Hi, here's the next one for the web shop: a 1:14 remote control sports car that stands up as a robot when you press one button, and goes back again. It's for kids of six and up, 200,000 a year. It sells at $59, so I need it near $18 out of the factory, without the 2.4 GHz handset, which we already have. As a robot it should be a proper figure with head, arms and feet, at least 270 mm tall, with no wires showing from the front. I'd like headlamps, engine sound and a reaction to a hand waved in front of it.

It has to get about on hard indoor floors in both shapes. As a car, give me 0.8 m/s and a turn-round in a 900 mm hallway without shunting. The change should take no more than 4 seconds. It runs on 4.8 V, from the rechargeable packs with the two-pole SM plug that our charger fits. Reckon on 4 W on average and 0.6 hours of play. If the power goes halfway up, it mustn't fall over or drop on fingers. Kids will grab an arm or the head while it moves; it should give way, then work properly again without a repair.

It ships as a car in our standard insert, 400 x 180 x 130 mm, under 1 kg, and the packed box must take a 1 m drop. Most of our returns are snapped bits and toys that stop halfway, so think about both. EN 71 and ASTM F963 apply; the battery must need a tool to reach, and the fixings mustn't get lost. The factory has toolmaking, moulding in most plastics and rubbers, zinc casting, presswork, spraying, pad printing, board assembly and packing, with the usual suppliers for wire goods, turned and headed parts, motors and cells.

## Design

**What has to fold**

The insert allows 400 mm of length and the robot must reach 270 mm, so most of the car's length has to become height. I leave the rear of the car on the floor as base and feet. Thighs and torso form one stiff column that swings up about a knee 78 mm above the floor. The car's nose becomes the chest, each door with its front wheel becomes an arm, and the roof hangs down the back. The neck sits 166 mm above the knee, which puts the crown near 311 mm.

Walking legs would need driven hips and ankles and a way to balance. The brief only asks the robot to get about, so it rolls on the wheels that the car uses.

**One motor for the whole change**

Knee, chest, hatch with head, and two arms could each have a gearmotor. That makes five motors, five bridges and five things that can stop halfway, which $18 won't carry. I use one motor at the knee and let the rest follow.

Column, chest, roof and base make a four-bar with sides of 166, 64, 205 and 98 mm. The roof is a link, so no extra rod is needed, and the chest ends within about 4° of level in both shapes. As the column turns against the chest, two pushrods swing the arms about 76° and one link opens the hatch and lifts the head 39 mm.

The column goes 11° past horizontal to bring the nose down, 101° in all. I estimate the column at 90 g with its weight halfway up, and chest and arms at 231 g near the neck: 0.88 N x 0.083 m + 2.27 N x 0.166 m = 0.45 N m. I add 0.06 for friction. The roof rises too, and its share has still to be added, angle by angle.

A 130-size motor gives 1.5 mN m at 8,500 rpm. A 30:1 worm stage, then 3:1, 4.8:1 and 3.6:1, make 1,555:1. At 27% efficiency that is 0.63 N m, or 0.58 after the 0.12 mN m that a felt brake takes from the motor, against 0.51 needed, at 33°/s, so 101° takes 3.1 s.

A plain spur train would waste less, but it would let the column fall when the power goes. The worm's lead is 1.88 mm on a 3.6 mm pitch radius, a slope of 0.083. Greased acetal has a friction of about 0.1, so it holds, though not by much. A felt ring, stuck to the rear end of the lift motor, drags on its shaft to help.

The gears are moulded acetal on steel pins in plain moulded bores. The knee gear is PA6, because it also carries both end stops and the tang that the column is screwed to. When the lift clutch jumps, its module 1 teeth see 0.83 N m / 0.018 m = 46 N over 7 mm of face width. The main pivots are eight screws with 4 mm shoulders in 4.2 mm bores.

**Three points on the floor**

The front wheels fold away on the arms, so a steering linkage would have to part and meet again at every change. Could four fixed tyres skid round? At the 1 kg limit, with half the weight in front, scrub resists with 5 N x 0.7 x 0.216 m = 0.76 N m. The rear tyres push 1.1 N each, 67 mm off centre, which is 0.15 N m. It would not turn.

So the front tyres stay about 7 mm clear of the floor, and the toy runs on two driven rear wheels and a swivel caster under the feet. It steers by the difference in speed. Turning about the rear axle, the nose sweeps a circle of about 600 mm.

Each rear wheel has its own 130 motor and three 3:1 stages. 8,500 / 27 is 315 rpm, or 0.91 m/s on 55 mm tyres.

With the column down, much of the weight lies far forward. I put the battery between the rear wheels, and even so the driven tyres carry only about 2 N as a car. Grip, not motor torque, will limit how briskly it pulls away.

The long nose needs more than the knee's stop to hold it up. A rib in each side of the roof stands on a knee post and shares the load.

**When a child holds on**

The lift has a face clutch between worm and knee. A 40 N spring presses six 35° ramps together at a mean radius of 5.85 mm. Greased, they start to ride at 40 x 0.00585 x tan 40.7° x 3.6 = 0.72 N m at the knee, above the 0.51 needed, and jump at about 0.83. The limit switches read a cam on the knee gear itself, so a slipped clutch doesn't upset the end positions.

Each arm, and the hatch with the head, has a small clutch of the same kind with a 25 N spring. It gives at about 0.2 N m, or 3 N at the end of a 72 mm arm link. Its two ramps lie 180° apart and the travel is under 80°, so it can only drop back in at the right place.

The head slides on two rails. The lever pushes up to 12 mm behind them and the shoes bear 14 mm apart, so it would jam only above a friction of 14 / (2 x 12) = 0.58.

**Shells, small pieces and wiring**

At 200,000 a year every plastic piece of our own is injection moulded. Shells are ABS with walls near 1.5 mm and 0.7° of draft. The arm links, the head link and the cranks are acetal, since they rub on steel. Lenses and eyes are polycarbonate; tyres are TPE, stretched over the rims, and so are the mirrors, which snap into the doors. Axles and headed pins are made in a cold header and knurled where they are pressed in, which is cheaper than turning; the gear pins are bought dowels.

The cost aim also makes me repeat pieces: one rim and tyre in four places, one compound gear in six, the same motor three times. Black pieces stay unpainted.

The pack is four AA NiMH cells, 4.8 V and 700 mAh, with a two-pole SM plug that has yet to be tried on the charger. Its door hooks in at the front and takes two M3 screws in brass inserts, with nylon washers that keep the screws on the door.

A five-core ribbon runs from the main board past the knee and up inside the column to the sensor and lamp board in the nose. It has slack at the knee and the neck, and a coil behind the nose.

**Building and opening it**

Wheel motors, gears and axles drop into the chassis from above, and one cover closes them in. Speaker, switch, board and feet follow. The lift gearbox is built on the bench and screwed in, then come knee posts, column, chest, arm links, rear body and roof. The nose is finished on the bench with lamps and sensor, plugged in, slid home on its two pegs and held by two screws, so it comes off again for repair. The arms go on last, then the battery.

**Against the brief**

- Insert 400 x 180 x 130 mm: met, about 347 x 160 x 110.
- 270 mm tall: met, about 311 to the crown.
- Under 1 kg: met on estimate. I aimed for 720 g; adding up the pieces gives nearer 825.
- Change within 4 s: met by calculation, 3.1 s, which leaves 0.9 s to creep the last 2° or so onto the stop.
- 0.8 m/s: met by calculation, 0.91.
- 900 mm hallway: about 600 mm swept, to be tested. Play and flex may use most of the 7 mm under the front tyres, and after long standing they may just touch. If they drag, the knee's stop and the roof's ribs must hold the nose higher.
- 4.8 V, 4 W, 0.6 h: met at the average draw, 3.36 Wh / 4 W = 0.84 h. With both drive motors constantly at 0.6 A it is 0.58 h, just short.
- Holding with the power off: to be tested, greased and warm, because the worm's margin is thin. The felt ring on the lift motor's shaft is there to make up what the worm lacks if its friction halves to 0.05, which takes 0.45 N m / 1,555 x (0.083 - 0.05) / 0.083 = 0.12 mN m. With 0.51 / (1,555 x 0.27) = 1.21 mN m for lifting, that leaves only about a tenth of the motor's 1.5, so lifting on a low battery has to be tested. If the roof's share uses that up, the lift needs a higher ratio. The ring's drag has to be measured too, new and worn: under 0.12 mN m it helps too little, and over 1.5 - 1.21 = 0.29 it asks too much of the motor.
- Not falling over halfway: expected at a standstill, as the driven tyres still carry about 2 N with the chest far forward. Tipping under braking, and as a robot at speed, has to be worked out and tried.
- Giving way and recovering: to be tested, and missed for fingers beside the knee. The lift clutch limits torque, not force, so a finger close to the knee feels much more than the 5 N at the neck, and on the way down the weight adds nearly 3 N there. So the controller backs the lift off as soon as its motor, once up to speed, draws 0.7 A between the limit switches. A block gets that far, since the clutch jumps only at 830 mN m / (1,555 x 0.27) + 0.12 mN m = 2.1 mN m, or about 0.78 A. Guards must also keep fingers out of the gaps beside the knee, and their shape has to be worked out, as the thighs swing close past the posts and feet; the force that remains has to be measured. The model below has neither these guards nor the flaps that the ribbon needs, and it can't be released without them.
- Lamps, sound and hand sensing: provided; sensing range to be tested.
- No wires showing from the front: missed, as the ribbon can be glimpsed through the gaps at the knee and the neck. A black rubber flap must cover each gap and still clear the swing; where it is fixed and how it folds has to be worked out.
- Hard floors: suited, but with under 3 mm below the caster fork it is no carpet toy.
- Battery behind a tool, fixings not lost: met, with two M3 screws that stay on the door.
- 1 m drop, EN 71 and ASTM F963: to be tested. The mirrors, which stand out on their stalks, worry me most. In ABS they could snap, so they are moulded in the tyres' TPE and bend instead. Neither paint nor glue grips TPE well, so they stay black, and each has a barbed peg that catches 0.5 mm all round behind a ledge in the door.
- Snapped bits and stops halfway: not shown yet. The clutches limit the loads, but the stress in the knee's teeth at 46 N has to be worked out, and wear found by running the change for a toy's life.
- $18: not costed, which must be done before tools are ordered. The single lift motor, repeated pieces, plain bores and headed pins serve it.

design.py (build123d, millimetres) builds the pieces and their assembly, and ends with product, the parts list, where each made piece names the folder of its shop programs. Its other words: bodies: what moves as one, the first standing still; joins: how the copies of a body hold; joints: a tree, each at 0 in the pose drawn; stops: copies that meet at the end of a range; loops: pins that close a linkage; couples: gears, screws, belts and cables; followers: pushed along until they touch; rolls: how it runs on the floor; cables: drawn only; order: each copy with the way it comes from, and how far; show: about six seconds of the product at work; along: threaded on before the wire is fixed; yearly: how many are made in a year; spec: the ratings, loads, sizes and flows of such a product; drives: what moves each axis. Part 1 of 4:

FILE: design.py
"""Radio-controlled 1:14 sports car that rises into a robot. It stands as the robot, facing -y; +x is its left."""
import math
from functools import cache

from build123d import *


# Mouldings and fastenings
WALL, DRAFT = 1.5, 0.7
GAP = 0.05  # cement line
PILOT, CLEAR, BOSS = 2.05, 2.9, 5.2  # for the 2.6 tapping screws
WELL, WELL_BORE, SEAT = 8.4, 5.6, 0.6  # a hollow tower that sinks a screw, and the socket on it that locates the mating boss
PIN, PIN_RUN, PIN_PRESS = 3, 3.2, 2.97  # axles: 0.2 of play, or 0.03 tight and knurled
STUD, STUD_RUN, STUD_PRESS = 2.5, 2.65, 2.47  # caster pin, arm pins and the stubs of the pivot pins
SPINDLE, SPINDLE_RUN, SPINDLE_PRESS = 2, 2.2, 1.98  # gear pins and the shaft of a 130 motor
JOURNAL, JOURNAL_RUN = 4, 4.2  # the shoulders on which the links turn
PIN_SHOULDER, PIN_STUB = 3.6, 2.8  # a pivot pin is pressed in until its shoulder stops it
PIVOT_FREE, PIVOT_SUNK, PIVOT_THREAD, PIVOT_DEEP, PIVOT_BOSS = 3.9, 1.6, 6, 8.2, 7.4  # a pivot screw's shoulder seats in its boss
MOTOR_LENGTH, MOTOR_FLATS, MOTOR_BOSSES, MOTOR_SHAFT, MOTOR_TABS = 25, 15.1, ((6.15, 1.7), (10, 2.3)), (9.4, 28.6), 22.5  # FA-130: 38 over the shaft
BRAKE_FELT = (8, 1.5)  # diameter and thickness of the ring that drags on the lift motor's shaft

# The four-bar, as (y, z): base - knee - column - neck - chest - roof hinge - roof - tail pivot
KNEE, NECK, ROOF_HINGE, TAIL_PIVOT = (-9, 78), (-7, 244), (47, 278), (89, 77)
PIVOT_X = {KNEE: 45, NECK: 20.8, ROOF_HINGE: 20.5, TAIL_PIVOT: 24}  # the faces of their bosses
LIFT_RANGE, ROOF_SWING, ROOF_PARKED = 101, 79.4, 77.7  # the car rests on its stop and on its roof, with its front tyres clear of the floor, so that it turns on its caster

# Wheels
TYRE_D, TYRE_W, RIM_D, BEAD = 55, 20, 41, (-18.2, -1.2)
AXLE_Y, AXLE_Z, WHEEL_X = 85, TYRE_D / 2, 77
REAR_AXLE_X, REAR_AXLE_LENGTH, FRONT_AXLE_LENGTH = 29, 42.4, 20
CASTER, CASTER_TRAIL, ROLLER_D, ROLLER_W, FORK_W = (0, -59), 10, 12, 6, 10  # the roller trails behind the fork
HOLDER_Z, SWIVEL_Z, CASTER_PIN_LENGTH = (12.5, 22), (9.6, 21.4), 17.4  # the pin runs greased in a long bore

# Gears
MODULE, PINION_TEETH, WHEEL_TEETH, CLUTCH_TEETH, SHIFT = 0.6, 10, 30, 48, 0.35
KNEE_MODULE, KNEE_TEETH, KNEE_FACE = 1, 36, 3.6
STAGE = MODULE * (PINION_TEETH + WHEEL_TEETH) / 2
WORM_R, WORM_LEAD = 3.6, math.pi * MODULE
CLUTCH_WAY, THIRD_WAY = 320, 315  # from the knee to the clutch shaft, and from there to the next gear
CLUTCH_AT = (KNEE[0] + 23 * math.cos(math.radians(CLUTCH_WAY)), KNEE[1] + 23 * math.sin(math.radians(CLUTCH_WAY)))
IDLER_AT = (CLUTCH_AT[0] + 17.4 * math.cos(math.radians(THIRD_WAY)), CLUTCH_AT[1] + 17.4 * math.sin(math.radians(THIRD_WAY)))
WORM_WHEEL_AT = (IDLER_AT[0] + STAGE, IDLER_AT[1])
WORM_Z = WORM_WHEEL_AT[1] + MODULE * (WHEEL_TEETH / 2 - SHIFT) + WORM_R
WORM_Y, LIFT_MOTOR_Y = (28, 41.5), 44.2
CASE_IN, CASE_OUT, LIFT_FEET_Z = 15, 16.6, 37
HEEL = (14, 81.8)  # where the knee gear's heel stops on the gearbox as the robot stands up
PARK_WAY, PARK_R, PARK_X = 272, (10.5, 16.2), -8.5  # the face of the lug on which it stops as a car
CASE_SCREWS = [(2, 44.5), (27.5, 74.5), (77, 72)]
CAM_R, CAM_WAY, CAM_D, BUTTON_TRAVEL = 7.4, 285, 3, 0.8  # a switch trips after 0.5; the motor then creeps on until its current tells of the stop
DRIVE_MOTOR_X, DRIVE_MOTOR_Y = 29.2, AXLE_Y - 3 * STAGE
DRIVE_BAY_X, DRIVE_GEAR_X, DRIVE_TOP, DRIVE_TAB = (30.9, 48), (31.2, 36.7, 42.2), 39.3, 2.4

# Overload clutches: a spring holds ramps in their notches
CLUTCH_D, CLUTCH_RUN, CLUTCH_PRESS, CLUTCH_HEAD, CLIP_D, RAMP_H = 4, 4.2, 3.97, 6, 3.2, 0.8
# Lift: 40 N on ramps greased with the gears (friction 0.1). They start to ride at 0.72 N m at the knee and jump at 0.83; dry, at 0.88 and 1.0
LIFT_SPRING, LIFT_RAMPS = {"wire": 1.1, "outer": 9, "free_length": 14.3, "fitted_length": 9}, (4.5, 7.2, 35, 6)  # ramps: radii, angle and number
COLLAR_X, DISC_X, SPRING_X, SHAFT_X, CUP_FLOOR = (-5.5, -4.5), (4.2, 6.6), 9.4, (-11.5, 23), 20.5  # the pinion stays on the collar, and the large gear slides
# Shoulders and hatch: 25 N on dry ramps (friction 0.2). They start to ride at 0.2 N m, which is 3 N at a hand, and jump at 0.25
CRANK_SPRING, CRANK_RAMPS = {"wire": 0.9, "outer": 6.6, "free_length": 10.3, "fitted_length": 7.5}, (4.2, 6.2, 45, 2)
CRANK_HUB, SPIGOT, SPRING_CUP = 13, (6.4, 1.8), 1.5  # a crank nests on its lever and on its spring

# Base
FLOOR, DECK = 11.9, 13.5
BAY, BAY_TOP, DOOR_T = (26.4, 60.2, 129), 28.8, 2  # half width, front and rear of the battery bay: the pack weighs on the driven wheels
PACK, PACK_Y, PLUG_AT = (51, 58, 15), 99.5, (0, 64.7, 18.2)  # the pack lies behind a fence and its plug ahead of it
HOOK_X, HOOK_W, LEDGE, WINDOW = 19.5, 7, 2, (10.5, 7.5)  # the door hooks over two ledges; a JST XH plug passes the windows above them
CASE_FORK, LEAD_FORKS, HARNESS_FORK = (44, 61), [(37, 76), (37, 93)], (26.5, 186)  # slots that hold the wires
JAMB_Y, JAMB_SLOPE = -30, 0.37
FOOT_X, FOOT_SOLE, DRUM_AT, DRUM_R = 41, 3, (-31, 30.5), 13.5
SHIN_ROOT, SHIN_ANGLE, SHIN_X, SHIN_PAD = (-25.5, 43.5), 62, 32, 1.5
SHIN_TOP = 66.5  # low enough for the thigh plates to pass
TOE_TIP, TOE_ANGLE, TOE_X, TOE_BEVEL = (-76.5, 11), 19.5, 29, 1.6
POST_X, POST_TAB_Z, POST_TOP = (45.6, 52.5), 19.5, 86
FILLER_AT, FILLER_D, DECK_X = (60.5, 11.5), 13, 20.8
BOARD_AT, BOARD_SIZE, BOARD_Z, BOARD_T = (0, 96), (62, 48), 43, 1.6
SOCKETS = {"battery": (25.5, 9.5), "left motor": (16.5, 9.5), "right motor": (-16.5, 9.5), "switch": (-25.5, 9.5), "lift motor": (2.6, 19.5), "chest": (12.8, 19.5), "limits": (-6.5, 19.5), "speaker": (-16, 19.5)}
SPEAKER_AT, SPEAKER_D, SWITCH_AT, SWITCH_Z = (0, 20), 27, (-45, 21), 19.5
DRIVE_SCREWS = [(s * x, y) for s in (1, -1) for x, y in ((34.5, 35.4), (46.7, 101))]
LIFT_SCREWS = [(s * 21, y) for s in (1, -1) for y in (-1.5, 28)]
POST_SCREWS = [(s * 56.5, y) for s in (1, -1) for y in (-14, -2)]
BOARD_SCREWS = [(20.5, 76), (24.5, 115), (-24.5, 115)]  # all beside or behind the lift gearbox
SWITCH_SCREWS = [(SWITCH_AT[0], SWITCH_AT[1] + s * 7.5) for s in (1, -1)]
LID_SCREWS, INSERT, RETAINER = [(s * 31.6, 121) for s in (1, -1)], (4, 4), (5.5, 0.5)  # M3 screws in brass inserts
FOOT_SCREWS = [(s * 34.5, -26.5, 26) for s in (1, -1)]
BODY_SCREWS = [(s * x, y, z) for s in (1, -1) for x, y, z in ((57, 40, 66), (42, 111, 65))]

# Column
TORSO_FRONT, TORSO_TOP, THIGH_FRONT, WEB_FRONT, THIGH_X = -19, 219.5, -11, -6, (19.5, 45.2)
HIP_AT, HIP_D, EAR_X = (22.5, 139), 17, (21.4, 24.7)
TANG_Y, BACK_Y, SPINE_BACK = (1.6, 4), (11, 4.9), -33.5
TANG_SCREWS = [(4.7, 100), (-4.7, 112)]
BACK_SCREWS = [(31, BACK_Y[0], 104), (-31, BACK_Y[0], 104), (0, BACK_Y[1], 156)]
ABDOMEN_SCREWS = [(s * 27.3, 210) for s in (1, -1)]
WAIST_SCREWS = [(s * 9, 168) for s in (1, -1)]
THIGH_MID, THIGH_SCREW_Z, THIGH_PEG_Z = 32, 122, 92
PANEL_AT, PANEL_TILT, WAIST_BACK = (24, 164), 33, -16

# Chest, head and hatch
CHEST_FLOOR, CHEEK_X, BONNET_END, COWL_END = 227, (18, 21), 27.4, 62
HATCH_HINGE, HATCH_SWING, HATCH_X, HATCH_Y, HATCH_T, HATCH_LIP = (48, 266), 78, 16.4, (-13, 52.5), 1.8, (24, 25.6)
LIFTER, LEVER_CRANK, LINK_CRANK = (33, 239), (15.05, 328), (12, 237)  # radius and direction; the lever's with the hatch shut
LINK_X, HATCH_HUB_X, LIFTER_D = (-28.05, -24.85), (-2.5, 12.4), 3.4
HATCH_PIN_X, HATCH_PIN_LENGTH, HATCH_PIN_HEAD = -17.7, 37, (7, 3)  # its head takes the spring, and it bottoms in the far cheek
# The head slides on two rails. The lever lifts it 12 behind them at most, and its shoes bear 14 apart at least: it would jam from a friction of 0.58
RAIL_AT, RAIL_T, RAIL_Z, RAIL_TILT, SHOE_Z, HEAD_STOP = (14.4, 19), 3, (222, 277), 0.6, (259.5, 276.3), 275.3
HEAD_AT, HEAD_SEAT = (0, 7), 290
SENSOR_Y, SENSOR_Z, SENSOR_SIZE, EYE_HOLES = -29, 244, (32, 24), [(5.5, 247), (-5.5, 247)]
SENSOR_SCREWS, HARNESS_AT, LAMP_SOCKET = [(s * 12, 236) for s in (1, -1)], (9.3, 249), (4, 236)
NOSE_PEGS, NOSE_PEG_D, NOSE_RIB = [(s * 45, 233.3) for s in (1, -1)], 3.6, (-24.4, -21.8)  # bumper and hood slide on as one, onto two pegs
NOSE_SCREW, NOSE_TAB = (33, 274), (20.6, 22.5)  # and are held by a screw in each wheel arch
LAMP_AT, LAMP_Z, LENS_FOOT, REFLECTOR_FOOT = (53, -17), 252.5, 254.9, 251.4
GRILLE_AT, GRILLE_LEAN, MESH = (-46.2, 229), 11, 3.3

# Arms: the middle of the front wheel's outer face, and the two links of the left arm as (x, y) on the chest and on the arm
ARM_AT, ARM_TOE = (144, -20, 233), 2
SHOULDER, GUIDE_PIVOT, ARM_PIVOTS = (42.5, 11.2), (52.5, -2.4), ((-30, 49), (-20, 36))
HUB_Z, DRIVE_LINK_Z, GUIDE_LINK_Z, ARM_PIN_LENGTH = 240.4, (247, 254.8), (255.3, 262), 20.4
SPRING_SEAT, SHOULDER_PIN_LENGTH, CRANK_UNDER, RIB_TOP = 233, 31, 243.5, 237.5
SHOULDER_PIN_Z, GUIDE_PIN_Z = DRIVE_LINK_Z[1] - 1.1, GUIDE_LINK_Z[1] + 0.15  # under their heads; both bottom in the frame
FIN_WAY, FIN_R, FIN_T, FIN_FOOT = 275, 10.5, 3.4, 235  # a fin on the guide link stops the spread arm on the frame
ARM_CRANK, ROD_CRANK, ROD_X, ROD_Z = (15.5, 142), (12.05, 38), 26.3, 254.3
PANEL_X, CUP_X, FIST_X = (-9.6, -8.3), -22.5, -26
DOOR_SCREWS, MIRROR_AT, MIRROR_PEG = [(64, 9), (100, 14)], (40.5, 38), (4.4, 4)
MIRROR_LEDGE, MIRROR_CATCH = (-8.2, -9.2), 0.5  # the mirror's barb snaps behind a ledge in its socket
TONGUE_X, TONGUE_Z = -2.4, -6.2  # the fender strip hooks into the carrier

# Roof, drawn shut
BACK_LINK_X, ROOF_RIB_X, ROOF_BOSS_X, BACK_LINK_TOP = (24.2, 27.8), (27.7, 29.8), 21.2, 91.2
ROOF_SCREWS = [(2, 86.6), (19, 86.6)]  # driven from the side, under the sill
REST_X, REST_T = 48.5, 1.2  # a rib in each side of the roof stands on a knee post and carries the car's nose
ROOF_FRONT, HATCH_NOTCH = -100, (HATCH_X + 1, -93)  # a notch in the front edge lets the hatch's tail pass wherever its clutch has slipped to

# Sculpted skins: control points of the left half, row by row
NOSE = [
    [(0, -45.5, 218), (0, -44.3, 236), (0, -42, 250), (0, -35.5, 260), (0, -24, 265.5), (0, -12, 270.5), (0, -2, 274)],
    [(20, -44.5, 218), (20, -43.3, 236), (19.5, -40.7, 249), (18, -33.5, 258.5), (13, -23, 265.5), (7, -11, 271), (1, -1.6, 274.2)],
    [(42, -38, 218), (42, -36.8, 236), (41, -34.5, 248), (38, -28, 257), (29, -17, 267), (14, -6, 272.5), (1.4, -0.8, 274.5)],
    [(63, -28, 218), (62.3, -26.8, 236), (60.5, -24.5, 249), (56.5, -18.5, 261), (44, -8, 270.5), (22, 0, 274.5), (1.5, 1, 275)],
    [(71.5, -12, 218), (71, -11.5, 236), (70, -10, 253), (66, -5, 269), (52, 3, 277), (27, 8, 277), (1.5, 8, 277.5)],
    [(73, 12, 218), (72.5, 12, 238), (71.5, 13, 260), (68.5, 15, 279), (55, 18, 284), (30, 20, 280.5), (1.5, 20, 281.5)],
    [(73, 38, 218), (72.5, 38, 238), (71.5, 38, 262), (68, 38, 281), (55, 38, 285.5), (30, 38, 284), (1.5, 38, 285)],
    [(73, 68, 218), (72.5, 68, 238), (71, 68, 260), (66, 68, 277), (54, 68, 282), (30, 68, 285.5), (1.5, 68, 287)],
]
TAIL = [
    [(0, 133, 4), (0, 132.5, 30), (0, 131.5, 54), (0, 129, 72), (0, 120, 81), (0, 104, 83.5), (0, 88, 85)],
    [(58, 133, 4), (57.5, 132.5, 30), (57, 131.5, 54), (54, 128, 72), (46, 120, 81), (32, 103, 83.5), (18, 88, 85)],
    [(79, 127, 4), (78.5, 126.5, 30), (77.5, 124.5, 54), (69, 118, 69), (56, 108, 79), (42, 94, 83), (28, 84, 85)],
    [(79, 88, 4), (78.5, 88, 30), (77.8, 88, 59), (71, 88, 73), (56, 84, 81), (44, 80, 84), (30, 76, 85.5)],
    [(77.5, 56, 4), (77, 56, 30), (76.3, 56, 54), (69, 56, 72), (56, 56, 84), (44, 56, 86.5), (30, 56, 87)],
    [(68.7, 42, 4), (68.2, 42, 30), (67.6, 42, 52), (65, 42, 71), (56, 42, 86), (44, 42, 88), (30, 42, 88.5)],
    [(70, 0, 4), (69.5, 0, 30), (68.8, 0, 55), (65.5, 0, 75), (57, 0, 90), (44, 0, 91.5), (30, 0, 91.5)],
    [(71, -36, 4), (70.5, -36, 30), (69.8, -36, 55), (66, -36, 76), (57, -36, 92), (44, -36, 94), (30, -36, 94)],
]
ROOF = [[(x, y, z) for x, z in row] for y, row in (
    (-105, ((68, 60), (65, 71), (56, 76), (40, 78), (18, 79.5))),
    (-82, ((67, 60), (62, 73), (55, 84), (41, 89), (18, 92))),
    (-58, ((67, 60), (63, 76), (56, 95), (44, 103), (18, 105))),
    (-32, ((67, 60), (64, 77), (56, 96), (45, 104), (18, 106))),
    (-6, ((67, 60), (64, 77), (55, 94), (44, 103), (18, 105.5))),
    (14, ((56, 70), (53.5, 85), (50, 97), (42, 102), (18, 104.5))),
    (45, ((54, 70), (52.5, 84), (49.5, 94), (42, 99), (18, 101))),
    (86, ((53, 68), (51.5, 80), (49, 89), (41, 93), (18, 94.5))))]
DOOR = [[(x, y, z) for x, z in row] for y, row in (
    (-40, ((-0.5, -8), (0, 8), (-0.5, 22), (-3, 33), (-9, 40), (-19, 43))),
    (0, ((0.5, -8), (1, 8), (1, 24), (-1, 35), (-8, 42), (-19, 43.6))),
    (36, ((0.5, -8), (1, 8), (0.5, 23), (-1.5, 34), (-7.5, 41.5), (-18, 44))),
    (50, ((-1, -8), (-0.2, 8), (0, 22), (-2, 33), (-6.5, 41), (-15, 45))),
    (90, ((-1, -8), (0, 8), (0, 22), (-2, 33), (-6, 41), (-14, 46))),
    (126, ((-2, -8), (-1, 8), (-1.5, 22), (-3.5, 33), (-7, 41), (-14, 46))))]


# ---------------------------------------------------------------- features
def spot(axis, u, v, w):
    """(u, v) across the axis and w along it: (y, z) across x, (x, z) across y, (x, y) across z."""
    return Vector({"x": (w, u, v), "y": (u, w, v), "z": (u, v, w)}[axis])


def polar(centre, radius, angle):
    return (centre[0] + radius * math.cos(math.radians(angle)), centre[1] + radius * math.sin(math.radians(angle)))


def lean(depth, angle=DRAFT):
    return abs(depth) * math.tan(math.radians(angle))


def whole(half):
    """A symmetric outline from its +x half."""
    return [*half, *((-p[0], *p[1:]) for p in reversed(half) if p[0])]


def box(u0, u1, v0, v1, r=0):
    return [(u0, v0, r), (u1, v0, r), (u1, v1, r), (u0, v1, r)]


def belt(*circles):
    """The outline round circles (u, v, r), counter-clockwise; a negative r is a hollow."""
    ways = [math.atan2(b[1] - a[1], b[0] - a[0]) - math.pi / 2 - math.asin((b[2] - a[2]) / math.dist(a[:2], b[:2])) for a, b in zip(circles, circles[1:] + circles[:1])]
    out = []
    for k, (u, v, r) in enumerate(circles):
        turn = math.copysign((ways[k] - ways[k - 1]) * math.copysign(1, r) % math.tau, r)
        parts = 1 if abs(turn) < 2.6 else 2
        out += [(*polar((u, v), r / math.cos(turn / parts / 2), math.degrees(ways[k - 1] + turn * (i + 0.5) / parts)), abs(r)) for i in range(parts)]
    return out


def corners(points, grow, growths):
    """Where each corner (u, v) or (u, v, radius) of the grown outline begins and ends, its centre and its turn."""
    if sum(a[0] * b[1] - a[1] * b[0] for a, b in zip(points, points[1:] + points[:1])) < 0:
        points = points[::-1]
    out = []
    for before, here, after in zip(points[-1:] + points, points, points[1:] + points[:1]):
        a, b = (complex(q[0] - p[0], q[1] - p[1]) / math.dist(p[:2], q[:2]) for p, q in ((before, here), (here, after)))
        turn = math.atan2((b / a).imag, (b / a).real)
        tip = complex(*here[:2]) - 1j * grow * (a + b) / (1 + math.cos(turn))
        sense = math.copysign(1, turn)
        r = here[2] + grow * sense if len(here) > 2 and here[2] and min(here[2] + g * sense for g in growths) > 0.15 else 0
        run = r * math.tan(abs(turn) / 2)
        out.append((tip - a * run, tip + b * run, tip - a * run + 1j * a * math.copysign(r, turn), turn if r else 0))
    return out


def stack(points, axis, levels):
    """An outline drawn along the axis through levels (place, growth): drafts, bevels and ridges."""
    rings = [(w, corners(points, grow, [g for _, g in levels])) for w, grow in levels]
    at = lambda c, w: spot(axis, c.real, c.imag, w)
    normal = spot(axis, 1, 0, 0).cross(spot(axis, 0, 1, 0))
    faces = []
    for (w0, low), (w1, high) in zip(rings, rings[1:]):
        for k, (a, b) in enumerate(zip(low, high)):
            if abs(a[0] - low[k - 1][1]) > 1e-6:
                faces.append(Face(Wire.make_polygon([at(low[k - 1][1], w0), at(a[0], w0), at(b[0], w1), at(high[k - 1][1], w1)])))
            if a[3]:
                faces.append(Face.revolve(Edge.make_line(at(a[0], w0), at(b[0], w1)), abs(math.degrees(a[3])), Axis(at(a[2], w0), normal * math.copysign(1, a[3]))))
    for w, ring in (rings[0], rings[-1]):
        edges = []
        for k, (start, end, centre, turn) in enumerate(ring):
            if abs(start - ring[k - 1][1]) > 1e-6:
                edges.append(Edge.make_line(at(ring[k - 1][1], w), at(start, w)))
            if turn:
                edges.append(Edge.make_three_point_arc(at(start, w), at(centre + (start - centre) * complex(math.cos(turn / 2), math.sin(turn / 2)), w), at(end, w)))
        faces.append(Face(Wire(edges)))
    return Solid(Shell(faces))


def prism(points, axis, root, tip, draft=DRAFT, grow=0.0):
    """An extrusion that narrows by its draft from root to tip."""
    return stack(points, axis, [(root, grow), (tip, grow - lean(tip - root, draft))])


def bar(points, axis, a, b, grow=0.0):
    return prism(points, axis, a, b, 0, grow)


def turned(profile, axis="z", at=(0, 0)):
    """A revolve of (radius, place) about the axis through at."""
    return Solid.revolve(Face(Wire.make_polygon([spot(axis, at[0] + r, at[1], w) for r, w in profile])), 360, Axis(spot(axis, *at[:2], 0), spot(axis, 0, 0, 1)))


def peg(at, axis, root, tip, d, draft=DRAFT):
    """A boss of diameter d at its tip, thicker by its draft at the root."""
    return turned([(0, root), (d / 2 + lean(tip - root, draft), root), (d / 2, tip), (0, tip)], axis, at)


def rod(at, axis, a, b, d):
    return peg(at, axis, a, b, d, 0)


def bore(at, axis, mouth, end, d, draft=0.0):
    """A hole with a lead-in of 0.3 at its mouth."""
    return turned([(0, mouth), (d / 2 + 0.3, mouth), (d / 2, mouth + math.copysign(0.3, end - mouth)), (d / 2 - lean(end - mouth, draft), end), (0, end)], axis, at)


def long_bore(at, mouth, end, d):
    """A deep upright hole: a land of 2.8 at its size halfway down, and draft above and below."""
    step, run = lambda depth: mouth + math.copysign(depth, end - mouth), (abs(end - mouth) - 2.8) / 2
    wide = d / 2 + lean(run - 0.3, 0.52)
    return turned([(0, mouth), (wide + 0.3, mouth), (wide, step(0.3)), (d / 2, step(run)), (d / 2, step(run + 2.8)), (d / 2 - lean(run, 0.52), end), (0, end)], "z", at)


def pilot(at, axis, mouth, end):
    return bore(at, axis, mouth, end, PILOT, 0.55)


def well(at, axis, root, seat):
    """The hollow of a tower whose screw holds a boss at seat."""
    return peg(at, axis, root, seat - math.copysign(WALL, seat - root), WELL_BORE)


def tower(at, axis, root, seat):
    """A tower for a sunk screw, and what is cut from it: hollow, screw hole and the socket for the boss."""
    top = seat + math.copysign(SEAT, seat - root)
    return peg(at, axis, root, top, WELL), [well(at, axis, root, seat), rod(at, axis, root, top, CLEAR), bore(at, axis, top, seat, BOSS + 0.3)]


def facets(rings):
    """A solid of flat facets through rings of points; each ring is given from the middle out to +x."""
    rings = [[Vector(p) for p in whole(ring)] for ring in rings]
    faces = []
    for low, high in zip(rings, rings[1:]):
        for k in range(len(low)):
            a, b, c, d = low[k - 1], low[k], high[k], high[k - 1]
            flat = abs((b - a).cross(c - a).normalized().dot(d - a)) < 1e-7
            faces += [[a, b, c, d]] if flat else [[a, b, c], [a, c, d]] if a.X + b.X > 0 else [[a, b, d], [b, c, d]]
    for ring in (rings[0], rings[-1]):
        middle = sum(ring, Vector()) / len(ring)
        faces += [[ring[k - 1], ring[k], middle] for k in range(len(ring))]
    return Solid(Shell([Face(Wire.make_polygon(f)) for f in faces]))


def smooth(points, rounds):
    """Cuts the corners of a row of control points; its ends stay."""
    for _ in range(rounds):
        pairs = list(zip(points, points[1:]))
        points = [points[0], (points[0] + points[1]) / 2, *(a + (b - a) * f for a, b in pairs[1:-1] for f in (0.25, 0.75)), (points[-2] + points[-1]) / 2, points[-1]]
    return points


def skin(net, inset, inward):
    """All that lies behind a sculpted skin, seen along inward; inset moves the skin in along its normals."""
    rows = [smooth([Vector(p) for p in row], 2) for row in net]
    grid = [smooth(list(column), 2) for column in zip(*rows)]
    near = lambda line, k: line[min(k + 1, len(line) - 1)] - line[max(k - 1, 0)]
    normals = [[near(line, j).cross(near([other[j] for other in grid], i)).normalized() for j in range(len(line))] for i, line in enumerate(grid)]
    sense = math.copysign(1, sum(n.dot(Vector(inward)) for line in normals for n in line))
    face = Face.make_surface_from_array_of_points([[p + n * (sense * inset) for p, n in zip(*lines)] for lines in zip(grid, normals)], tol=0.04, min_deg=3)
    return Solid.extrude(face, Vector(inward))


def round_the_end(rows):
    return [[(-x, y, z) for x, y, z in row] for row in rows[:0:-1]] + rows


@cache
def nose(inset):
    return skin(round_the_end(NOSE), inset, (0, 0, -100))


@cache
def tail(inset):
    return skin(round_the_end(TAIL), inset, (0, 0, -120))


@cache
def canopy(inset):
    return skin([whole(row) for row in ROOF], inset, (0, 0, -80))


@cache
def flank(inset):
    return skin(DOOR, inset, (-40, 0, 0))


def pair(*solids):
    return [*solids, *(s.mirror(Plane.YZ) for s in solids)]


def common(first, *others):
    for other in others:
        first = Compound((first & other).solids())
    return first


def join(*solids):
    """Adds features to the piece in hand."""
    add([s for solid in solids for s in solid.solids()], clean=False)


def cut(*solids):
    add([s for solid in solids for s in solid.solids()], mode=Mode.SUBTRACT, clean=False)


def keep(solid):
    add(solid, mode=Mode.INTERSECT, clean=False)


def other_hand(piece):
    with BuildPart() as part:
        add(piece, clean=False)
        mirror(about=Plane.YZ, mode=Mode.REPLACE)
    return part.part


def swung(centre, angle):
    """A turn about the x axis through centre (y, z)."""
    return Pos(0, *centre) * Rot(angle, 0, 0) * Pos(0, -centre[0], -centre[1])


def aimed(point, way):
    """Places a screw or pin with its head on point and its shank along way."""
    return Location(Plane(point, z_dir=-Vector(way)))


def across(at, x, angle=0, side=1):
    """Places a piece drawn about z on the x axis through at (y, z), its own +z toward side and its first tooth at angle."""
    return Location(Plane((side * x, *at), x_dir=(0, *polar((0, 0), 1, angle)), z_dir=(side, 0, 0)))


# ---------------------------------------------------------------- gears, wheels and steel pieces
def teeth(module, count, shift, z0, z1, first=0, last=None):
    """Involute teeth of 20 degrees about z, the first on +x; first to last gives a sector."""
    pitch = module * count / 2
    base, tip, root = pitch * math.cos(math.radians(20)), pitch + module * (0.95 + shift), pitch - module * (1.25 - shift)
    involute = lambda r: math.tan(math.acos(base / r)) - math.acos(base / r)
    half = lambda r: math.degrees((math.pi / 2 + 2 * shift * math.tan(math.radians(20)) - 0.1) / count + involute(pitch) - involute(max(r, base)))
    radii = [max(base, root), (max(base, root) + tip) / 2, tip]
    edges = []
    for k in range(first, count if last is None else last + 1):
        at = lambda r, side, k=k: Vector(*polar((0, 0), r, 360 * k / count + side * half(r)), z0)
        edges += [Edge.make_three_point_arc(*(at(r, side) for r in radii)) for side in (-1, 1)] + [Edge.make_line(at(tip, -1), at(tip, 1))]
        if base > root:
            edges += [Edge.make_line(at(root, side), at(base, side)) for side in (-1, 1)]
        if k != last:
            edges.append(Edge.make_line(at(root, 1), at(root, -1, k + 1)))
    if last is not None:
        edges += [Edge.make_line((0, 0, z0), end) for end in (at(root, 1, last), at(root, -1, first))]
    return Solid.extrude(Face(Wire.combine(edges)[0]), (0, 0, z1 - z0))


def in_mesh(angle, count, way, other):
    """Where a tooth of the other gear stands, which lies along way from a gear that has a tooth at angle."""
    return way + 180 + 180 / other - (angle - way) * count / other


def dish(r0, r1, face, floor):
    return turned([(r0, face), (r1, face), (r1 - 0.2, floor), (r0 + 0.2, floor)])


def ramps(z, r0, r1, angle, count):
    """A clutch's ramps, standing on z."""
    foot = 0.3 + (RAMP_H + 0.2) / math.tan(math.radians(angle))
    return [bar([(-foot, z - 0.2), (foot, z - 0.2), (0.3, z + RAMP_H), (-0.3, z + RAMP_H)], "x", r0, r1).rotate(Axis.Z, 360 * k / count) for k in range(count)]


def notches(z, r0, r1, angle, count):
    return ramps(z, r0 - 0.2, r1 + 0.7, angle, count)


def crank_seat(place):
    """Takes a crank's spigot, and its two ramps in one position of its travel only."""
    return [place * s for s in (*notches(0, *CRANK_RAMPS), bore((0, 0), "z", 0, SPIGOT[1] + 0.2, SPIGOT[0] + 0.2))]


def crank_face():
    return [*ramps(0, *CRANK_RAMPS), turned([(0, -0.2), (SPIGOT[0] / 2, -0.2), (SPIGOT[0] / 2, SPIGOT[1] - 0.2), (SPIGOT[0] / 2 - 0.2, SPIGOT[1]), (0, SPIGOT[1])])]


def spring_cup(floor):
    return bore((0, 0), "z", floor - SPRING_CUP, floor, CRANK_SPRING["outer"] + 0.3)


def make_motor_pinion():
    with BuildPart() as part:
        join(teeth(MODULE, PINION_TEETH, SHIFT, 0, 5))
        cut(bore((0, 0), "z", 0, 5, SPINDLE_PRESS))
    return part.part


def make_compound_gear():
    with BuildPart() as part:
        join(teeth(MODULE, WHEEL_TEETH, -SHIFT, 0.5, 4.5), teeth(MODULE, PINION_TEETH, SHIFT, 4.5, 11), rod((0, 0), "z", 0, 1, 4.4))
        cut(dish(2.4, 6.6, 0.5, 2.9), bore((0, 0), "z", 0, 11, SPINDLE_RUN))
    return part.part


def make_axle_gear():
    with BuildPart() as part:
        join(teeth(MODULE, WHEEL_TEETH, -SHIFT, 0.5, 4.5), rod((0, 0), "z", 0, 5.5, 6))
        cut(dish(3.2, 6.6, 0.5, 2.9), bore((0, 0), "z", 5.5, 0, PIN_PRESS))
    return part.part


def make_clutch_gear():
    with BuildPart() as part:
        join(teeth(MODULE, CLUTCH_TEETH, -SHIFT, 7.7, 12.2), rod((0, 0), "z", DISC_X[1], 8, 15.2))
        cut(dish(6.4, 11.8, 12.2, 9.6), peg((0, 0), "z", 12.2, SPRING_X, LIFT_SPRING["outer"] + 0.4, 3), *notches(DISC_X[1], *LIFT_RAMPS))
        join(peg((0, 0), "z", SPRING_X - 0.5, 15, 6.3))  # guides the spring
        cut(bore((0, 0), "z", 15, DISC_X[1], CLUTCH_RUN + 0.15, 0.52))
    return part.part


def make_clutch_pinion():
    with BuildPart() as part:
        join(teeth(KNEE_MODULE, PINION_TEETH, SHIFT, -3.4, DISC_X[0]), rod((0, 0), "z", *DISC_X, 15.2), peg((0, 0), "z", -3, COLLAR_X[1], 7.2, 3), *ramps(DISC_X[1], *LIFT_RAMPS))
        cut(bore((0, 0), "z", DISC_X[1], COLLAR_X[1], CLUTCH_RUN + 0.2, 0.55))
    return part.part


def make_worm():
    length, tip, root, steps = WORM_Y[1] - WORM_Y[0], WORM_R + 0.55, WORM_R - 0.75, 6
    crest, flank_turn = 44, 360 * (tip - root) * math.tan(math.radians(20)) / WORM_LEAD  # degrees of the cross-section
    side = lambda s: Edge.make_spline([Vector(*polar((0, 0), tip - (tip - root) * k / steps, s * (crest + flank_turn * k / steps)), 0) for k in range(steps + 1)])
    arc = lambda r, mid, half: Edge.make_three_point_arc(*(Vector(*polar((0, 0), r, mid + s * half), 0) for s in (-1, 0, 1)))
    outline = Wire.combine([arc(tip, 0, crest), side(1), side(-1), arc(root, 180, 180 - crest - flank_turn)])[0]
    turn = Solid.extrude_linear_with_rotation(Face(outline), (0, 0, 0), (0, 0, WORM_LEAD), 360)
    count = int(length / WORM_LEAD)
    flanks = [f for f in turn.faces() if f.geom_type != GeomType.PLANE]
    with BuildPart() as part:
        join(Solid(Shell([Face(outline), Pos(0, 0, count * WORM_LEAD) * Face(outline), *(Pos(0, 0, k * WORM_LEAD) * f for k in range(count) for f in flanks)])))
        keep(turned([(0, 0), (root - 0.2, 0), (tip + 0.2, 1.7), (tip + 0.2, count * WORM_LEAD - 1.7), (root - 0.2, count * WORM_LEAD), (0, count * WORM_LEAD)]))
        join(turned([(0, length - 1), (2.4, length - 1), (2.4, length), (1.5, length), (1.5, length + 3.2), (1.2, length + 3.5), (0, length + 3.5)]))
        cut(bore((0, 0), "z", 0, length - 1.2, SPINDLE_PRESS))
    return part.part


def make_knee_gear():
    on_knee = across(KNEE, 0, CLUTCH_WAY + 5)
    tang = [(-14, 88), (TANG_Y[0], 99), (TANG_Y[0], 117), (TANG_Y[1] + 1, 117), (9, 94), (HEEL[0] + 1.5, HEEL[1] + 3), (HEEL[0] + 1, HEEL[1] + 0.15), (HEEL[0] - 1, HEEL[1] + 0.15), (9.5, HEEL[1] + 1.3), (3, 76)]
    with BuildPart() as part:
        join(on_knee * teeth(KNEE_MODULE, KNEE_TEETH, -SHIFT, -KNEE_FACE, KNEE_FACE, -12, 1), *pair(peg(KNEE, "x", 0, KNEE_FACE, 28.6)))
        join(bar(tang, "x", -1.5, 1.5))
        cut(*(across(KNEE, 0, 0, s) * dish(4, 12, KNEE_FACE, 1.4) for s in (1, -1)))
        join(*pair(prism(box(*TANG_Y, 95.5, 117), "x", 0, 8), peg(KNEE, "x", 0, CASE_IN - 1.7, 7.4), rod(KNEE, "x", 0, CASE_OUT - 0.3, 6)))
        join(peg(polar(KNEE, CAM_R, CAM_WAY), "x", 0, 0.6 - CASE_IN, CAM_D))  # presses the limit switches
        join(prism([polar(KNEE, r, PARK_WAY - back) for r, back in ((PARK_R[0], 0), (PARK_R[1], 0), (PARK_R[1], 14), (PARK_R[0], 20))], "x", 0, PARK_X))  # the car's stop
        cut(*pair(peg(KNEE, "x", CASE_OUT, 0.8, 3)), *(rod(p, "y", 0, 6, CLEAR) for p in TANG_SCREWS))
    return part.part


def tyre_keys(grow):
    return pair(bar(box(RIM_D / 2 - 0.8, RIM_D / 2 + 2, -1.5, 1.5), "z", BEAD[1], -4, grow))


def make_rim():
    r, spokes = RIM_D / 2, 5
    with BuildPart() as part:
        join(turned([(0, -2.4), (5, -2.4), (r - 1.6, -0.8), (r - 1.2, 0), (r + 0.8, 0), (r + 0.8, BEAD[1]), (r, BEAD[1]), (r, BEAD[0]), (r + 0.6, BEAD[0]), (r + 0.6, -18.7), (r - 0.2, -19.5), (r - 1.2, -19.5), (r - 1.45, -3.6), (3.6, -5), (3.3, -17.7), (0, -17.7)]))
        join(*tyre_keys(0))
        for k in range(spokes):
            window = [(5.6, 0, 1), (13.6, -6, 1), (17.4, -5.6, 0.6), (18.8, 0, 12), (17.4, 5.6, 0.6), (13.6, 6, 1)]
            fork = [(12.6, 0, 0.4), (18.2, -3.2, 0.5), (18.2, 3.2, 0.5)]
            cut(prism(window, "z", 0, -5.4, 2).rotate(Axis.Z, 72 * k + 36), prism(fork, "z", 0, -5.4, 2).rotate(Axis.Z, 72 * k))
            cut(prism(box(4.4, 11.4, -0.85, 0.85), "z", 0, -2.8, 2).rotate(Axis.Z, 72 * k))
        cut(peg((0, 0), "z", 0, -3, 4, 10), bore((0, 0), "z", -17.7, -5.6, PIN_PRESS), bore((0, 0), "z", -17.7, -13, PIN_RUN, 1))
    return part.part


def tyre_room():
    side, r = 2.2, TYRE_D / 2 - 1.9
    return turned([(0, -side), (r - 1.6, -side), (r, -side - 1.6), (r, side + 1.6 - TYRE_W), (r - 1.6, side - TYRE_W), (RIM_D / 2 + 2, side - TYRE_W), (RIM_D / 2 + 1, BEAD[0] + 1.1), (0, BEAD[0] + 1.1)])


def make_tyre():
    r, grooves, blocks = TYRE_D / 2, (-6.5, -10, -13.5), 36
    bead, lip = RIM_D / 2 - 0.45, RIM_D / 2 + 0.8  # stretched onto the rim, between its flanges
    with BuildPart() as part:
        with BuildSketch(Plane.XZ):
            with Locations((bead - 1, 0)):
                Rectangle(r - bead + 1, TYRE_W, align=(Align.MIN, Align.MAX))
            fillet(vertices().group_by(Axis.X)[-1], 3)
            with Locations(*((r, z) for z in grooves)):
                Rectangle(0.5, 0.9, mode=Mode.SUBTRACT)
        revolve(axis=Axis.Z)
        cut(tyre_room(), *tyre_keys(0.1), turned([(0, 0), (lip, 0), (lip, BEAD[1]), (bead, BEAD[1]), (bead, BEAD[0]), (lip, BEAD[0]), (lip, -TYRE_W), (0, -TYRE_W)]))
        sipes = [prism(box(r - 0.6, r + 1, -0.5, 0.5), "z", a, b, 1) for a, b in ((0, -5.5), (-TYRE_W, 5.5 - TYRE_W))]
        cut(Compound([s.rotate(Axis.Z, 360 * k / blocks) for s in sipes for k in range(blocks)]))
    return part.part


def headed_profile(length, head, d=PIN, high=1):
    return [(0, -length), (d / 2 - 0.3, -length), (d / 2, 0.3 - length), (d / 2, 0), (head / 2, 0), (head / 2, high - 0.4), (head / 2 - 0.5, high), (0, high)]


def pivot_pin_profile():
    tip = -PIN_SHOULDER - PIN_STUB
    return [(0, tip), (STUD / 2 - 0.3, tip), (STUD / 2, tip + 0.3), (STUD / 2, -PIN_SHOULDER), (JOURNAL / 2, -PIN_SHOULDER), *headed_profile(PIN_SHOULDER, CLUTCH_HEAD, JOURNAL)[3:]]


def caster_pin_profile():
    return headed_profile(CASTER_PIN_LENGTH, 5.5, STUD)


def arm_pin_profile():
    return headed_profile(ARM_PIN_LENGTH, 4.4, STUD)


def hatch_pin_profile():
    return headed_profile(HATCH_PIN_LENGTH, HATCH_PIN_HEAD[0], CLUTCH_D, HATCH_PIN_HEAD[1])


def plain_profile(d, length):
    edge = d / 10
    return [(0, 0), (d / 2 - edge, 0), (d / 2, edge), (d / 2, length - edge), (d / 2 - edge, length), (0, length)]


def clutch_shaft_profile():
    r, (a, b), (c, d) = CLUTCH_D / 2, SHAFT_X, COLLAR_X
    return [(0, a), (r - 0.3, a), (r, a + 0.3), (r, c), (3.5, c), (3.5, d), (r, d), (r, b - 0.3), (r - 0.3, b), (0, b)]


def revolved(profile):
    with BuildPart() as part:
        with BuildSketch(Plane.XZ):
            Polygon(*profile, align=None)
        revolve(axis=Axis.Z)
    return part.part


def make_pivot_pin():
    return revolved(pivot_pin_profile())


def make_front_axle():
    return revolved(headed_profile(FRONT_AXLE_LENGTH, 6))


def make_rear_axle():
    return revolved(plain_profile(PIN, REAR_AXLE_LENGTH))


def make_caster_pin():
    return revolved(caster_pin_profile())


def make_hatch_pin():
    return revolved(hatch_pin_profile())


def make_shoulder_pin():
    return revolved(headed_profile(SHOULDER_PIN_LENGTH, CLUTCH_HEAD, CLUTCH_D))


def make_arm_pin():
    return revolved(arm_pin_profile())


def make_roller_pin():
    return revolved(plain_profile(SPINDLE, FORK_W))


WASHER_X = SPRING_X + LIFT_SPRING["fitted_length"]
CLIP_GROOVE = (WASHER_X + 0.75, WASHER_X + 1.4)  # for an E-clip DIN 6799 3.2


def make_clutch_shaft():
    with BuildPart() as part:
        join(turned(clutch_shaft_profile()))
        cut(turned([p[:2] for p in box(CLIP_D / 2, CLUTCH_D, *CLIP_GROOVE)]))
    return part.part


def coil(spring):
    return revolved([p[:2] for p in box(spring["outer"] / 2 - spring["wire"], spring["outer"] / 2, 0, spring["fitted_length"])])


def make_lift_spring():
    return coil(LIFT_SPRING)


def make_clutch_spring():
    return coil(CRANK_SPRING)


# ---------------------------------------------------------------- bought pieces
def tapping_shank(d, start, length):
    return [(0, -start - length), (0.1 * d, -start - length), (d / 2, 0.8 * d - start - length), (d / 2, -start)]


def screw_form(shank, head, high):
    with BuildPart() as part:
        join(turned([*shank, (head / 2, 0), (head / 2, 0.55 * high), (head / 3, high), (0, high)]))
        with BuildSketch(Plane.XY.offset(high)):
            Rectangle(0.53 * head, 0.5)
            Rectangle(0.5, 0.53 * head)
        extrude(amount=-high / 2, mode=Mode.SUBTRACT)
    return part.part


def make_screw(d=2.6, length=8, head=4.9, high=2.1):
    return screw_form(tapping_shank(d, 0, length), head, high)


def make_pivot_screw():
    shoulder = PIVOT_FREE + PIVOT_SUNK
    return screw_form([*tapping_shank(2.6, shoulder, PIVOT_THREAD), (JOURNAL / 2, -shoulder), (JOURNAL / 2, 0)], 6.6, 1.6)


def make_door_screw():  # ISO 7045 M3 x 8
    return screw_form([(0, -8), (1.15, -8), (1.5, -7.65), (1.5, 0)], 5.6, 2.4)


def make_insert():
    return revolved([p[:2] for p in box(1.5, INSERT[0] / 2, -INSERT[1], 0)])


def make_retainer():  # grips the thread behind the battery door, so that its screws cannot be lost
    return revolved([p[:2] for p in box(1.5, RETAINER[0] / 2, 0, RETAINER[1])])


def make_dowel(d, length):
    return revolved(plain_profile(d, length))


def make_washer():
    return revolved([p[:2] for p in box(2.15, 4.5, 0, 0.8)])


def make_brake_felt():  # its hole is punched at 1.5 and stretches over the shaft
    return revolved([p[:2] for p in box(SPINDLE / 2 + 0.03, BRAKE_FELT[0] / 2, 0, BRAKE_FELT[1])])


def make_clip():
    with BuildPart() as part:
        with BuildSketch():
            Circle(3.5)
            Circle(CLIP_D / 2, mode=Mode.SUBTRACT)
            Rectangle(4, 2.7, align=(Align.MIN, Align.CENTER), mode=Mode.SUBTRACT)
        extrude(amount=0.6)
    return part.part


def make_motor():  # FA-130, with its solder tabs and capacitor on the flat toward -y
    (front, nose_high), (rear, tail_high) = MOTOR_BOSSES
    flat = -MOTOR_FLATS / 2
    with BuildPart() as part:
        with BuildSketch():
            Circle(10.05)
            Rectangle(21, MOTOR_FLATS, mode=Mode.INTERSECT)
        extrude(amount=-MOTOR_LENGTH)
        join(rod((0, 0), "z", 0, nose_high, front), rod((0, 0), "z", -MOTOR_LENGTH - tail_high, -MOTOR_LENGTH, rear))
        join(*pair(bar(box(3.8, 4.2, flat - 2.5, flat), "z", -MOTOR_TABS - 1, 1 - MOTOR_TABS)), rod((0, -MOTOR_TABS), "y", flat - 2.2, flat, 4))
        cut(rod((0, 0), "z", -30, 2, SPINDLE + 0.06))
    return part.part


def make_motor_shaft():
    front, rear = MOTOR_SHAFT
    return revolved([(0, -rear), (1, -rear), (1, front - 0.2), (0.8, front), (0, front)])


def make_battery():  # four AA cells side by side in a sleeve
    with BuildPart() as part:
        with BuildSketch(Plane.YZ):
            RectangleRounded(*PACK[1:], 7)
        extrude(amount=PACK[0] / 2, both=True)
    return part.part


def make_battery_plug():  # JST SM plug and socket, mated, with the latch on top
    with BuildPart() as part:
        join(bar(box(-12, 12, -4, 4), "z", -2.8, 2.8), bar(box(-7, 5, -1.8, 1.8), "z", 2.8, 5.8))
    return part.part


def make_speaker():
    return revolved([(0, 1.5), (11.5, 0), (SPEAKER_D / 2, 0), (SPEAKER_D / 2, 2), (8, 3.2), (8, 5), (0, 5)])


def make_led():
    with BuildPart() as part:
        join(rod((0, 0), "z", 0, 1, 3.8), rod((0, 0), "z", 1, 3.7, 3), Pos(0, 0, 3.7) * Solid.make_sphere(1.49), *pair(bar(box(1, 1.5, -0.25, 0.25), "z", -4, 0)))
    return part.part


def make_switch():  # slide switch with two ears, 15 between the holes
    with BuildPart() as part:
        join(bar(box(-3, 3, -9.8, 9.8, 1), "z", 0, 0.5), bar(box(-3, 3, -5.2, 5.2), "z", 0.5, 5.5), *(bar(box(-0.5, 0.5, y - 0.2, y + 0.2), "z", 5.5, 8.5) for y in (-3, 0, 3)))
        cut(bar(box(-1.55, 1.55, -1.55, 4.55), "z", 0, 3), *(rod((0, y), "z", 0, 1, 2.4) for y in (-7.5, 7.5)))
    return part.part


def make_switch_slider():
    with BuildPart() as part:
        join(bar(box(-1.5, 1.5, -1.5, 1.5), "z", -10, 2.95))
    return part.part


def make_limit_switch():  # drawn about its button, which points to +y
    with BuildPart() as part:
        join(bar(box(-2.7, 2.7, -5, -0.3), "z", 0, 3.6))
        cut(bar(box(-1.05, 1.05, -3.05, 0), "z", 0.75, 2.85))
    return part.part


def make_limit_button():
    with BuildPart() as part:
        join(bar(box(-1, 1, -3, 0), "z", 0.8, 2.8))
    return part.part


def board_shape(size, holes):
    with BuildPart() as part:
        with BuildSketch():
            RectangleRounded(*size, 2)
            with Locations(*holes):
                Circle(CLEAR / 2, mode=Mode.SUBTRACT)
        extrude(amount=BOARD_T)
    return part.part


BOARD_HOLES = [(x - BOARD_AT[0], y - BOARD_AT[1]) for x, y in BOARD_SCREWS]
SENSOR_HOLES = [(x, z - SENSOR_Z) for x, z in SENSOR_SCREWS]


def make_main_board():
    return board_shape(BOARD_SIZE, BOARD_HOLES)


def make_sensor_board():
    return board_shape(SENSOR_SIZE, SENSOR_HOLES)


# ---------------------------------------------------------------- base
DRIVE_OUTLINE = whole([(50.8, 39.6, 2), (50.8, 96.8, 2), (28.1, 96.8, 2), (28.1, 58.4, 1)])
DRIVE_PINS = [DRIVE_MOTOR_Y + STAGE, DRIVE_MOTOR_Y + 2 * STAGE]
TOWERS = FOOT_SCREWS + BODY_SCREWS
HIGH_BOSSES = [(p, LIFT_FEET_Z + 0.18) for p in LIFT_SCREWS] + [(p, BOARD_Z) for p in BOARD_SCREWS]

def drive_room(split, end):
    """The hollow for motors and gears in the chassis or in the cover, less the pillars that keep the gears in line. The motors' tabs and leads lie in notches."""
    pillars = [(DRIVE_GEAR_X[0] + 11.3, DRIVE_PINS[0]), (DRIVE_GEAR_X[1] - 1.9, DRIVE_PINS[1]), (DRIVE_GEAR_X[2] - 1.9, AXLE_Y)]
    gears = prism(box(*DRIVE_BAY_X, 41.3, 95.2, 0.8), "z", split, end).cut(*(prism(box(x, x + 1.6, y - 2.2, y + 2.2), "z", split, end, -DRAFT) for x, y in pillars))
    back, front, rear = DRIVE_MOTOR_X - MOTOR_LENGTH - 0.15, DRIVE_MOTOR_Y - 7.8, DRIVE_MOTOR_Y + 7.8
    notch = prism(box(back + 0.2, back + 6, front - 3, front + 1), "z", split, split + math.copysign(6.5, end - split))
    return [*pair(gears, prism(box(back, DRIVE_MOTOR_X + 0.15, front, rear), "z", split, end), notch), prism(box(1.7 - back, back - 1.7, front, rear), "z", split, end)]


def drive_seats():
    motor, (inner, outer) = (DRIVE_MOTOR_Y, AXLE_Z), DRIVE_BAY_X  # the motors' axis as (y, z), and the two sides of the gear bay
    return [rod(motor, "x", -5, 5, MOTOR_BOSSES[1][0] + 0.15),
            *pair(rod(motor, "x", inner - 2, inner + 1, MOTOR_BOSSES[0][0] + 0.15), rod((AXLE_Y, AXLE_Z), "x", inner - 3.2, outer + 4, PIN_RUN), *(rod((y, AXLE_Z), "x", inner - 1.7, outer + 1.7, SPINDLE + 0.1) for y in DRIVE_PINS))]


def lead_windows():
    """Through the roof of the battery bay, down to the ledges."""
    return pair(prism(box(HOOK_X - WINDOW[0] / 2, HOOK_X + WINDOW[0] / 2, BAY[1] - 0.1, BAY[1] + WINDOW[1]), "z", BAY_TOP + 0.1, DECK))


def chassis_rooms():
    ledges = pair(bar(box(HOOK_X - HOOK_W / 2, HOOK_X + HOOK_W / 2, BAY[1] - 1, BAY[1] + LEDGE), "z", FLOOR, DECK))
    bay = prism(box(-BAY[0], *BAY, 1), "z", FLOOR, BAY_TOP - WALL).cut(*ledges)
    return [bay, *(well(p, "z", FLOOR, p[2]) for p in TOWERS), *(peg(p, "z", FLOOR, top - 8, 3.6) for p, top in HIGH_BOSSES)]


def make_chassis():
    plan = whole([(73.5, -31, 1.5), (74.5, 53, 1), (52, 53, 2), (52, 132, 2), (0, 133)])
    (keel, beam), (foot, toe, _), fence = LIFT_SCREWS[0], FOOT_SCREWS[0], PACK_Y - PACK[1] / 2 - 0.3
    with BuildPart() as part:
        join(bar(plan, "z", FLOOR, DECK), prism(box(-BAY[0], *BAY, 1), "z", FLOOR, BAY_TOP, grow=WALL), prism(whole([*DRIVE_OUTLINE[:2], (27, 96.8)]), "z", FLOOR, AXLE_Z))
        join(*pair(prism(box(keel - 0.7, keel + 0.7, toe, 40.4), "z", FLOOR, 25), prism(box(keel, 44, beam - 0.6, beam + 0.6), "z", FLOOR, 19)), prism(box(-foot, foot, toe - 0.7, toe + 0.7), "z", FLOOR, 24))  # ribs
        cut(*drive_room(AXLE_Z, DECK), *drive_seats())  # lower half of the drive gearbox
        cut(*pair(*(prism(box(28.1, DRIVE_BAY_X[0] + 1, y + 2.6, end), "z", AXLE_Z, DECK) for y, end in zip((*DRIVE_PINS, AXLE_Y), (DRIVE_PINS[1] - 2.6, AXLE_Y - 2.6, 95.2)))))
        for p in TOWERS:
            body, holes = tower(p, "z", FLOOR, p[2])
            join(body)
            cut(*holes[1:])
        for places, top in ((DRIVE_SCREWS, AXLE_Z), (POST_SCREWS, POST_TAB_Z)):
            join(*(peg(p, "z", FLOOR, top, BOSS) for p in places))
            cut(*(pilot(p, "z", top, FLOOR + 0.7) for p in places))
        join(*(peg(p, "z", FLOOR, top, 6.2) for p, top in HIGH_BOSSES), *(peg(p, "z", FLOOR, 20.5, 8) for p in LID_SCREWS), *(peg(p, "z", FLOOR, SWITCH_Z, 4.4) for p in SWITCH_SCREWS))
        cut(*chassis_rooms(), *lead_windows(), *(pilot(p, "z", top, top - 7.1) for p, top in HIGH_BOSSES), *(bore(p, "z", SWITCH_Z, 12.6, 1.7, 0.55) for p in SWITCH_SCREWS))
        seat = FLOOR + RETAINER[1] + 0.1
        cut(*(hole for p in LID_SCREWS for hole in (rod(p, "z", FLOOR, seat, RETAINER[0] + 0.3), bore(p, "z", seat, seat + INSERT[1], INSERT[0]), rod(p, "z", seat, 19, 3.3))))
        join(prism(box(-13, 13, fence - 1.2, fence), "z", BAY_TOP - 1, FLOOR + 6))
        cut(bar(box(SWITCH_AT[0] - 2, SWITCH_AT[0] + 2, SWITCH_AT[1] - 2, SWITCH_AT[1] + 5, 0.5), "z", FLOOR, DECK))  # for the switch's knob
        join(turned([p[:2] for p in box(SPEAKER_D / 2 + 0.1, SPEAKER_D / 2 + 1.4, DECK, DECK + 2)], "z", SPEAKER_AT))
        cut(*(bar(box(x - 0.9, x + 0.9, SPEAKER_AT[1] - h, SPEAKER_AT[1] + h, 0.8), "z", FLOOR, DECK) for x, h in ((0, 9), (4, 8), (-4, 8), (8, 5), (-8, 5))))
    return part.part


def make_drive_cover():
    with BuildPart() as part:
        join(prism(DRIVE_OUTLINE, "z", AXLE_Z, DRIVE_TOP))
        join(*pair(*(prism(box(x - 3.6, x + 3.6, y - fore, y + aft, 1), "z", AXLE_Z, AXLE_Z + DRIVE_TAB) for (x, y), (fore, aft) in zip(DRIVE_SCREWS, ((3.6, 5.5), (5.5, 3.6))))))
        join(*pair(*(prism(box(*sorted(x + s * d for d in (0.65, 2.2)), y - 1.5, y + 1.5), "z", DRIVE_TOP - 1, DRIVE_TOP + 6) for x, y in LEAD_FORKS for s in (1, -1))))
        cut(*drive_room(AXLE_Z, DRIVE_TOP - WALL), *drive_seats(), *(rod(p, "z", AXLE_Z, AXLE_Z + DRIVE_TAB, CLEAR) for p in DRIVE_SCREWS))
    return part.part


def hook_rooms(grow=0.0):
    """Under the tongues of the battery door."""
    return pair(prism(box(HOOK_X - HOOK_W / 2 - 0.3, HOOK_X + HOOK_W / 2 + 0.3, BAY[1] - 5, BAY[1] + LEDGE + 0.3 + grow), "z", FLOOR - DOOR_T - 0.1, DECK + 0.15 + grow))


def make_battery_door():
    (x, y), edge, neck = LID_SCREWS[0], BAY[0] + 1.6, BAY[1] + LEDGE + 0.3
    plan = whole([(edge, BAY[1] - 2, 2), (edge, y - 16, 6), (x + 4.5, y - 5, 4), (x + 4.5, BAY[2] + 2, 4)])
    hook = [(neck, FLOOR), (neck + 2.4, FLOOR), (neck + 2, DECK + 1.9), (BAY[1] + 0.4, DECK + 1.9), (BAY[1] + 0.3, DECK + 0.55), (BAY[1] + 0.9, DECK + 0.15), (neck, DECK + 0.15)]
    with BuildPart() as part:
        join(prism(plan, "z", FLOOR, FLOOR - DOOR_T))
        cut(*hook_rooms(), *(bore(p, "z", FLOOR - DOOR_T, FLOOR, 3.2) for p in LID_SCREWS))
        join(*pair(common(bar(hook, "x", 0, 30), prism(box(HOOK_X - HOOK_W / 2, HOOK_X + HOOK_W / 2, 50, 70), "z", FLOOR, 20))))
    return part.part


CASE_OUTLINE = belt((*KNEE, 14), (0, LIFT_FEET_Z + 5, 5), (30, LIFT_FEET_Z + 5, 5), (70, 57, 4), (*TAIL_PIVOT, 4.8), (HEEL[0], HEEL[1] + 9, -9))
LIMITS = [Plane((-CASE_IN, *polar(polar(KNEE, CAM_R, way), CAM_D / 2 + 0.02, way - 90 * s)), x_dir=(0, *polar((0, 0), s, way)), z_dir=(1, 0, 0)).location for way, s in ((CAM_WAY, 1), (CAM_WAY + LIFT_RANGE, -1))]
HEEL_SEAT = [(HEEL[0] + u, HEEL[1] - v) for u, v in ((-2.6, 1), (-2.6, 3), (2, 4), (6.5, 4), (6.5, 1))]
PARK_RIB = [polar(KNEE, r, PARK_WAY + LIFT_RANGE + on) for r, on in ((PARK_R[0], 0), (18.6, 0), (15.6, 16), (13, 30), (PARK_R[0], 26))]
TABS_Y, LIMIT_WINDOW = LIFT_MOTOR_Y + MOTOR_TABS, box(4, 15.5, 70, 76, 1.5)  # the window passes the limit switches' JST PH plug


def pivot_hole(at, side=1):
    """For a pivot screw: the seat of its shoulder, with a lead-in, and the pilot of its thread."""
    x = lambda depth: side * (PIVOT_X[at] - depth)
    seat = JOURNAL / 2 + 0.03
    return turned([(0, x(-0.5)), (seat + 0.3, x(-0.5)), (seat + 0.3, x(0)), (seat, x(0.3)), (seat, x(PIVOT_SUNK)), (PILOT / 2 + 0.3, x(PIVOT_SUNK)), (PILOT / 2, x(PIVOT_SUNK + 0.3)), (PILOT / 2 - 0.06, x(PIVOT_DEEP + 0.3)), (0, x(PIVOT_DEEP + 0.3))], "x", at)
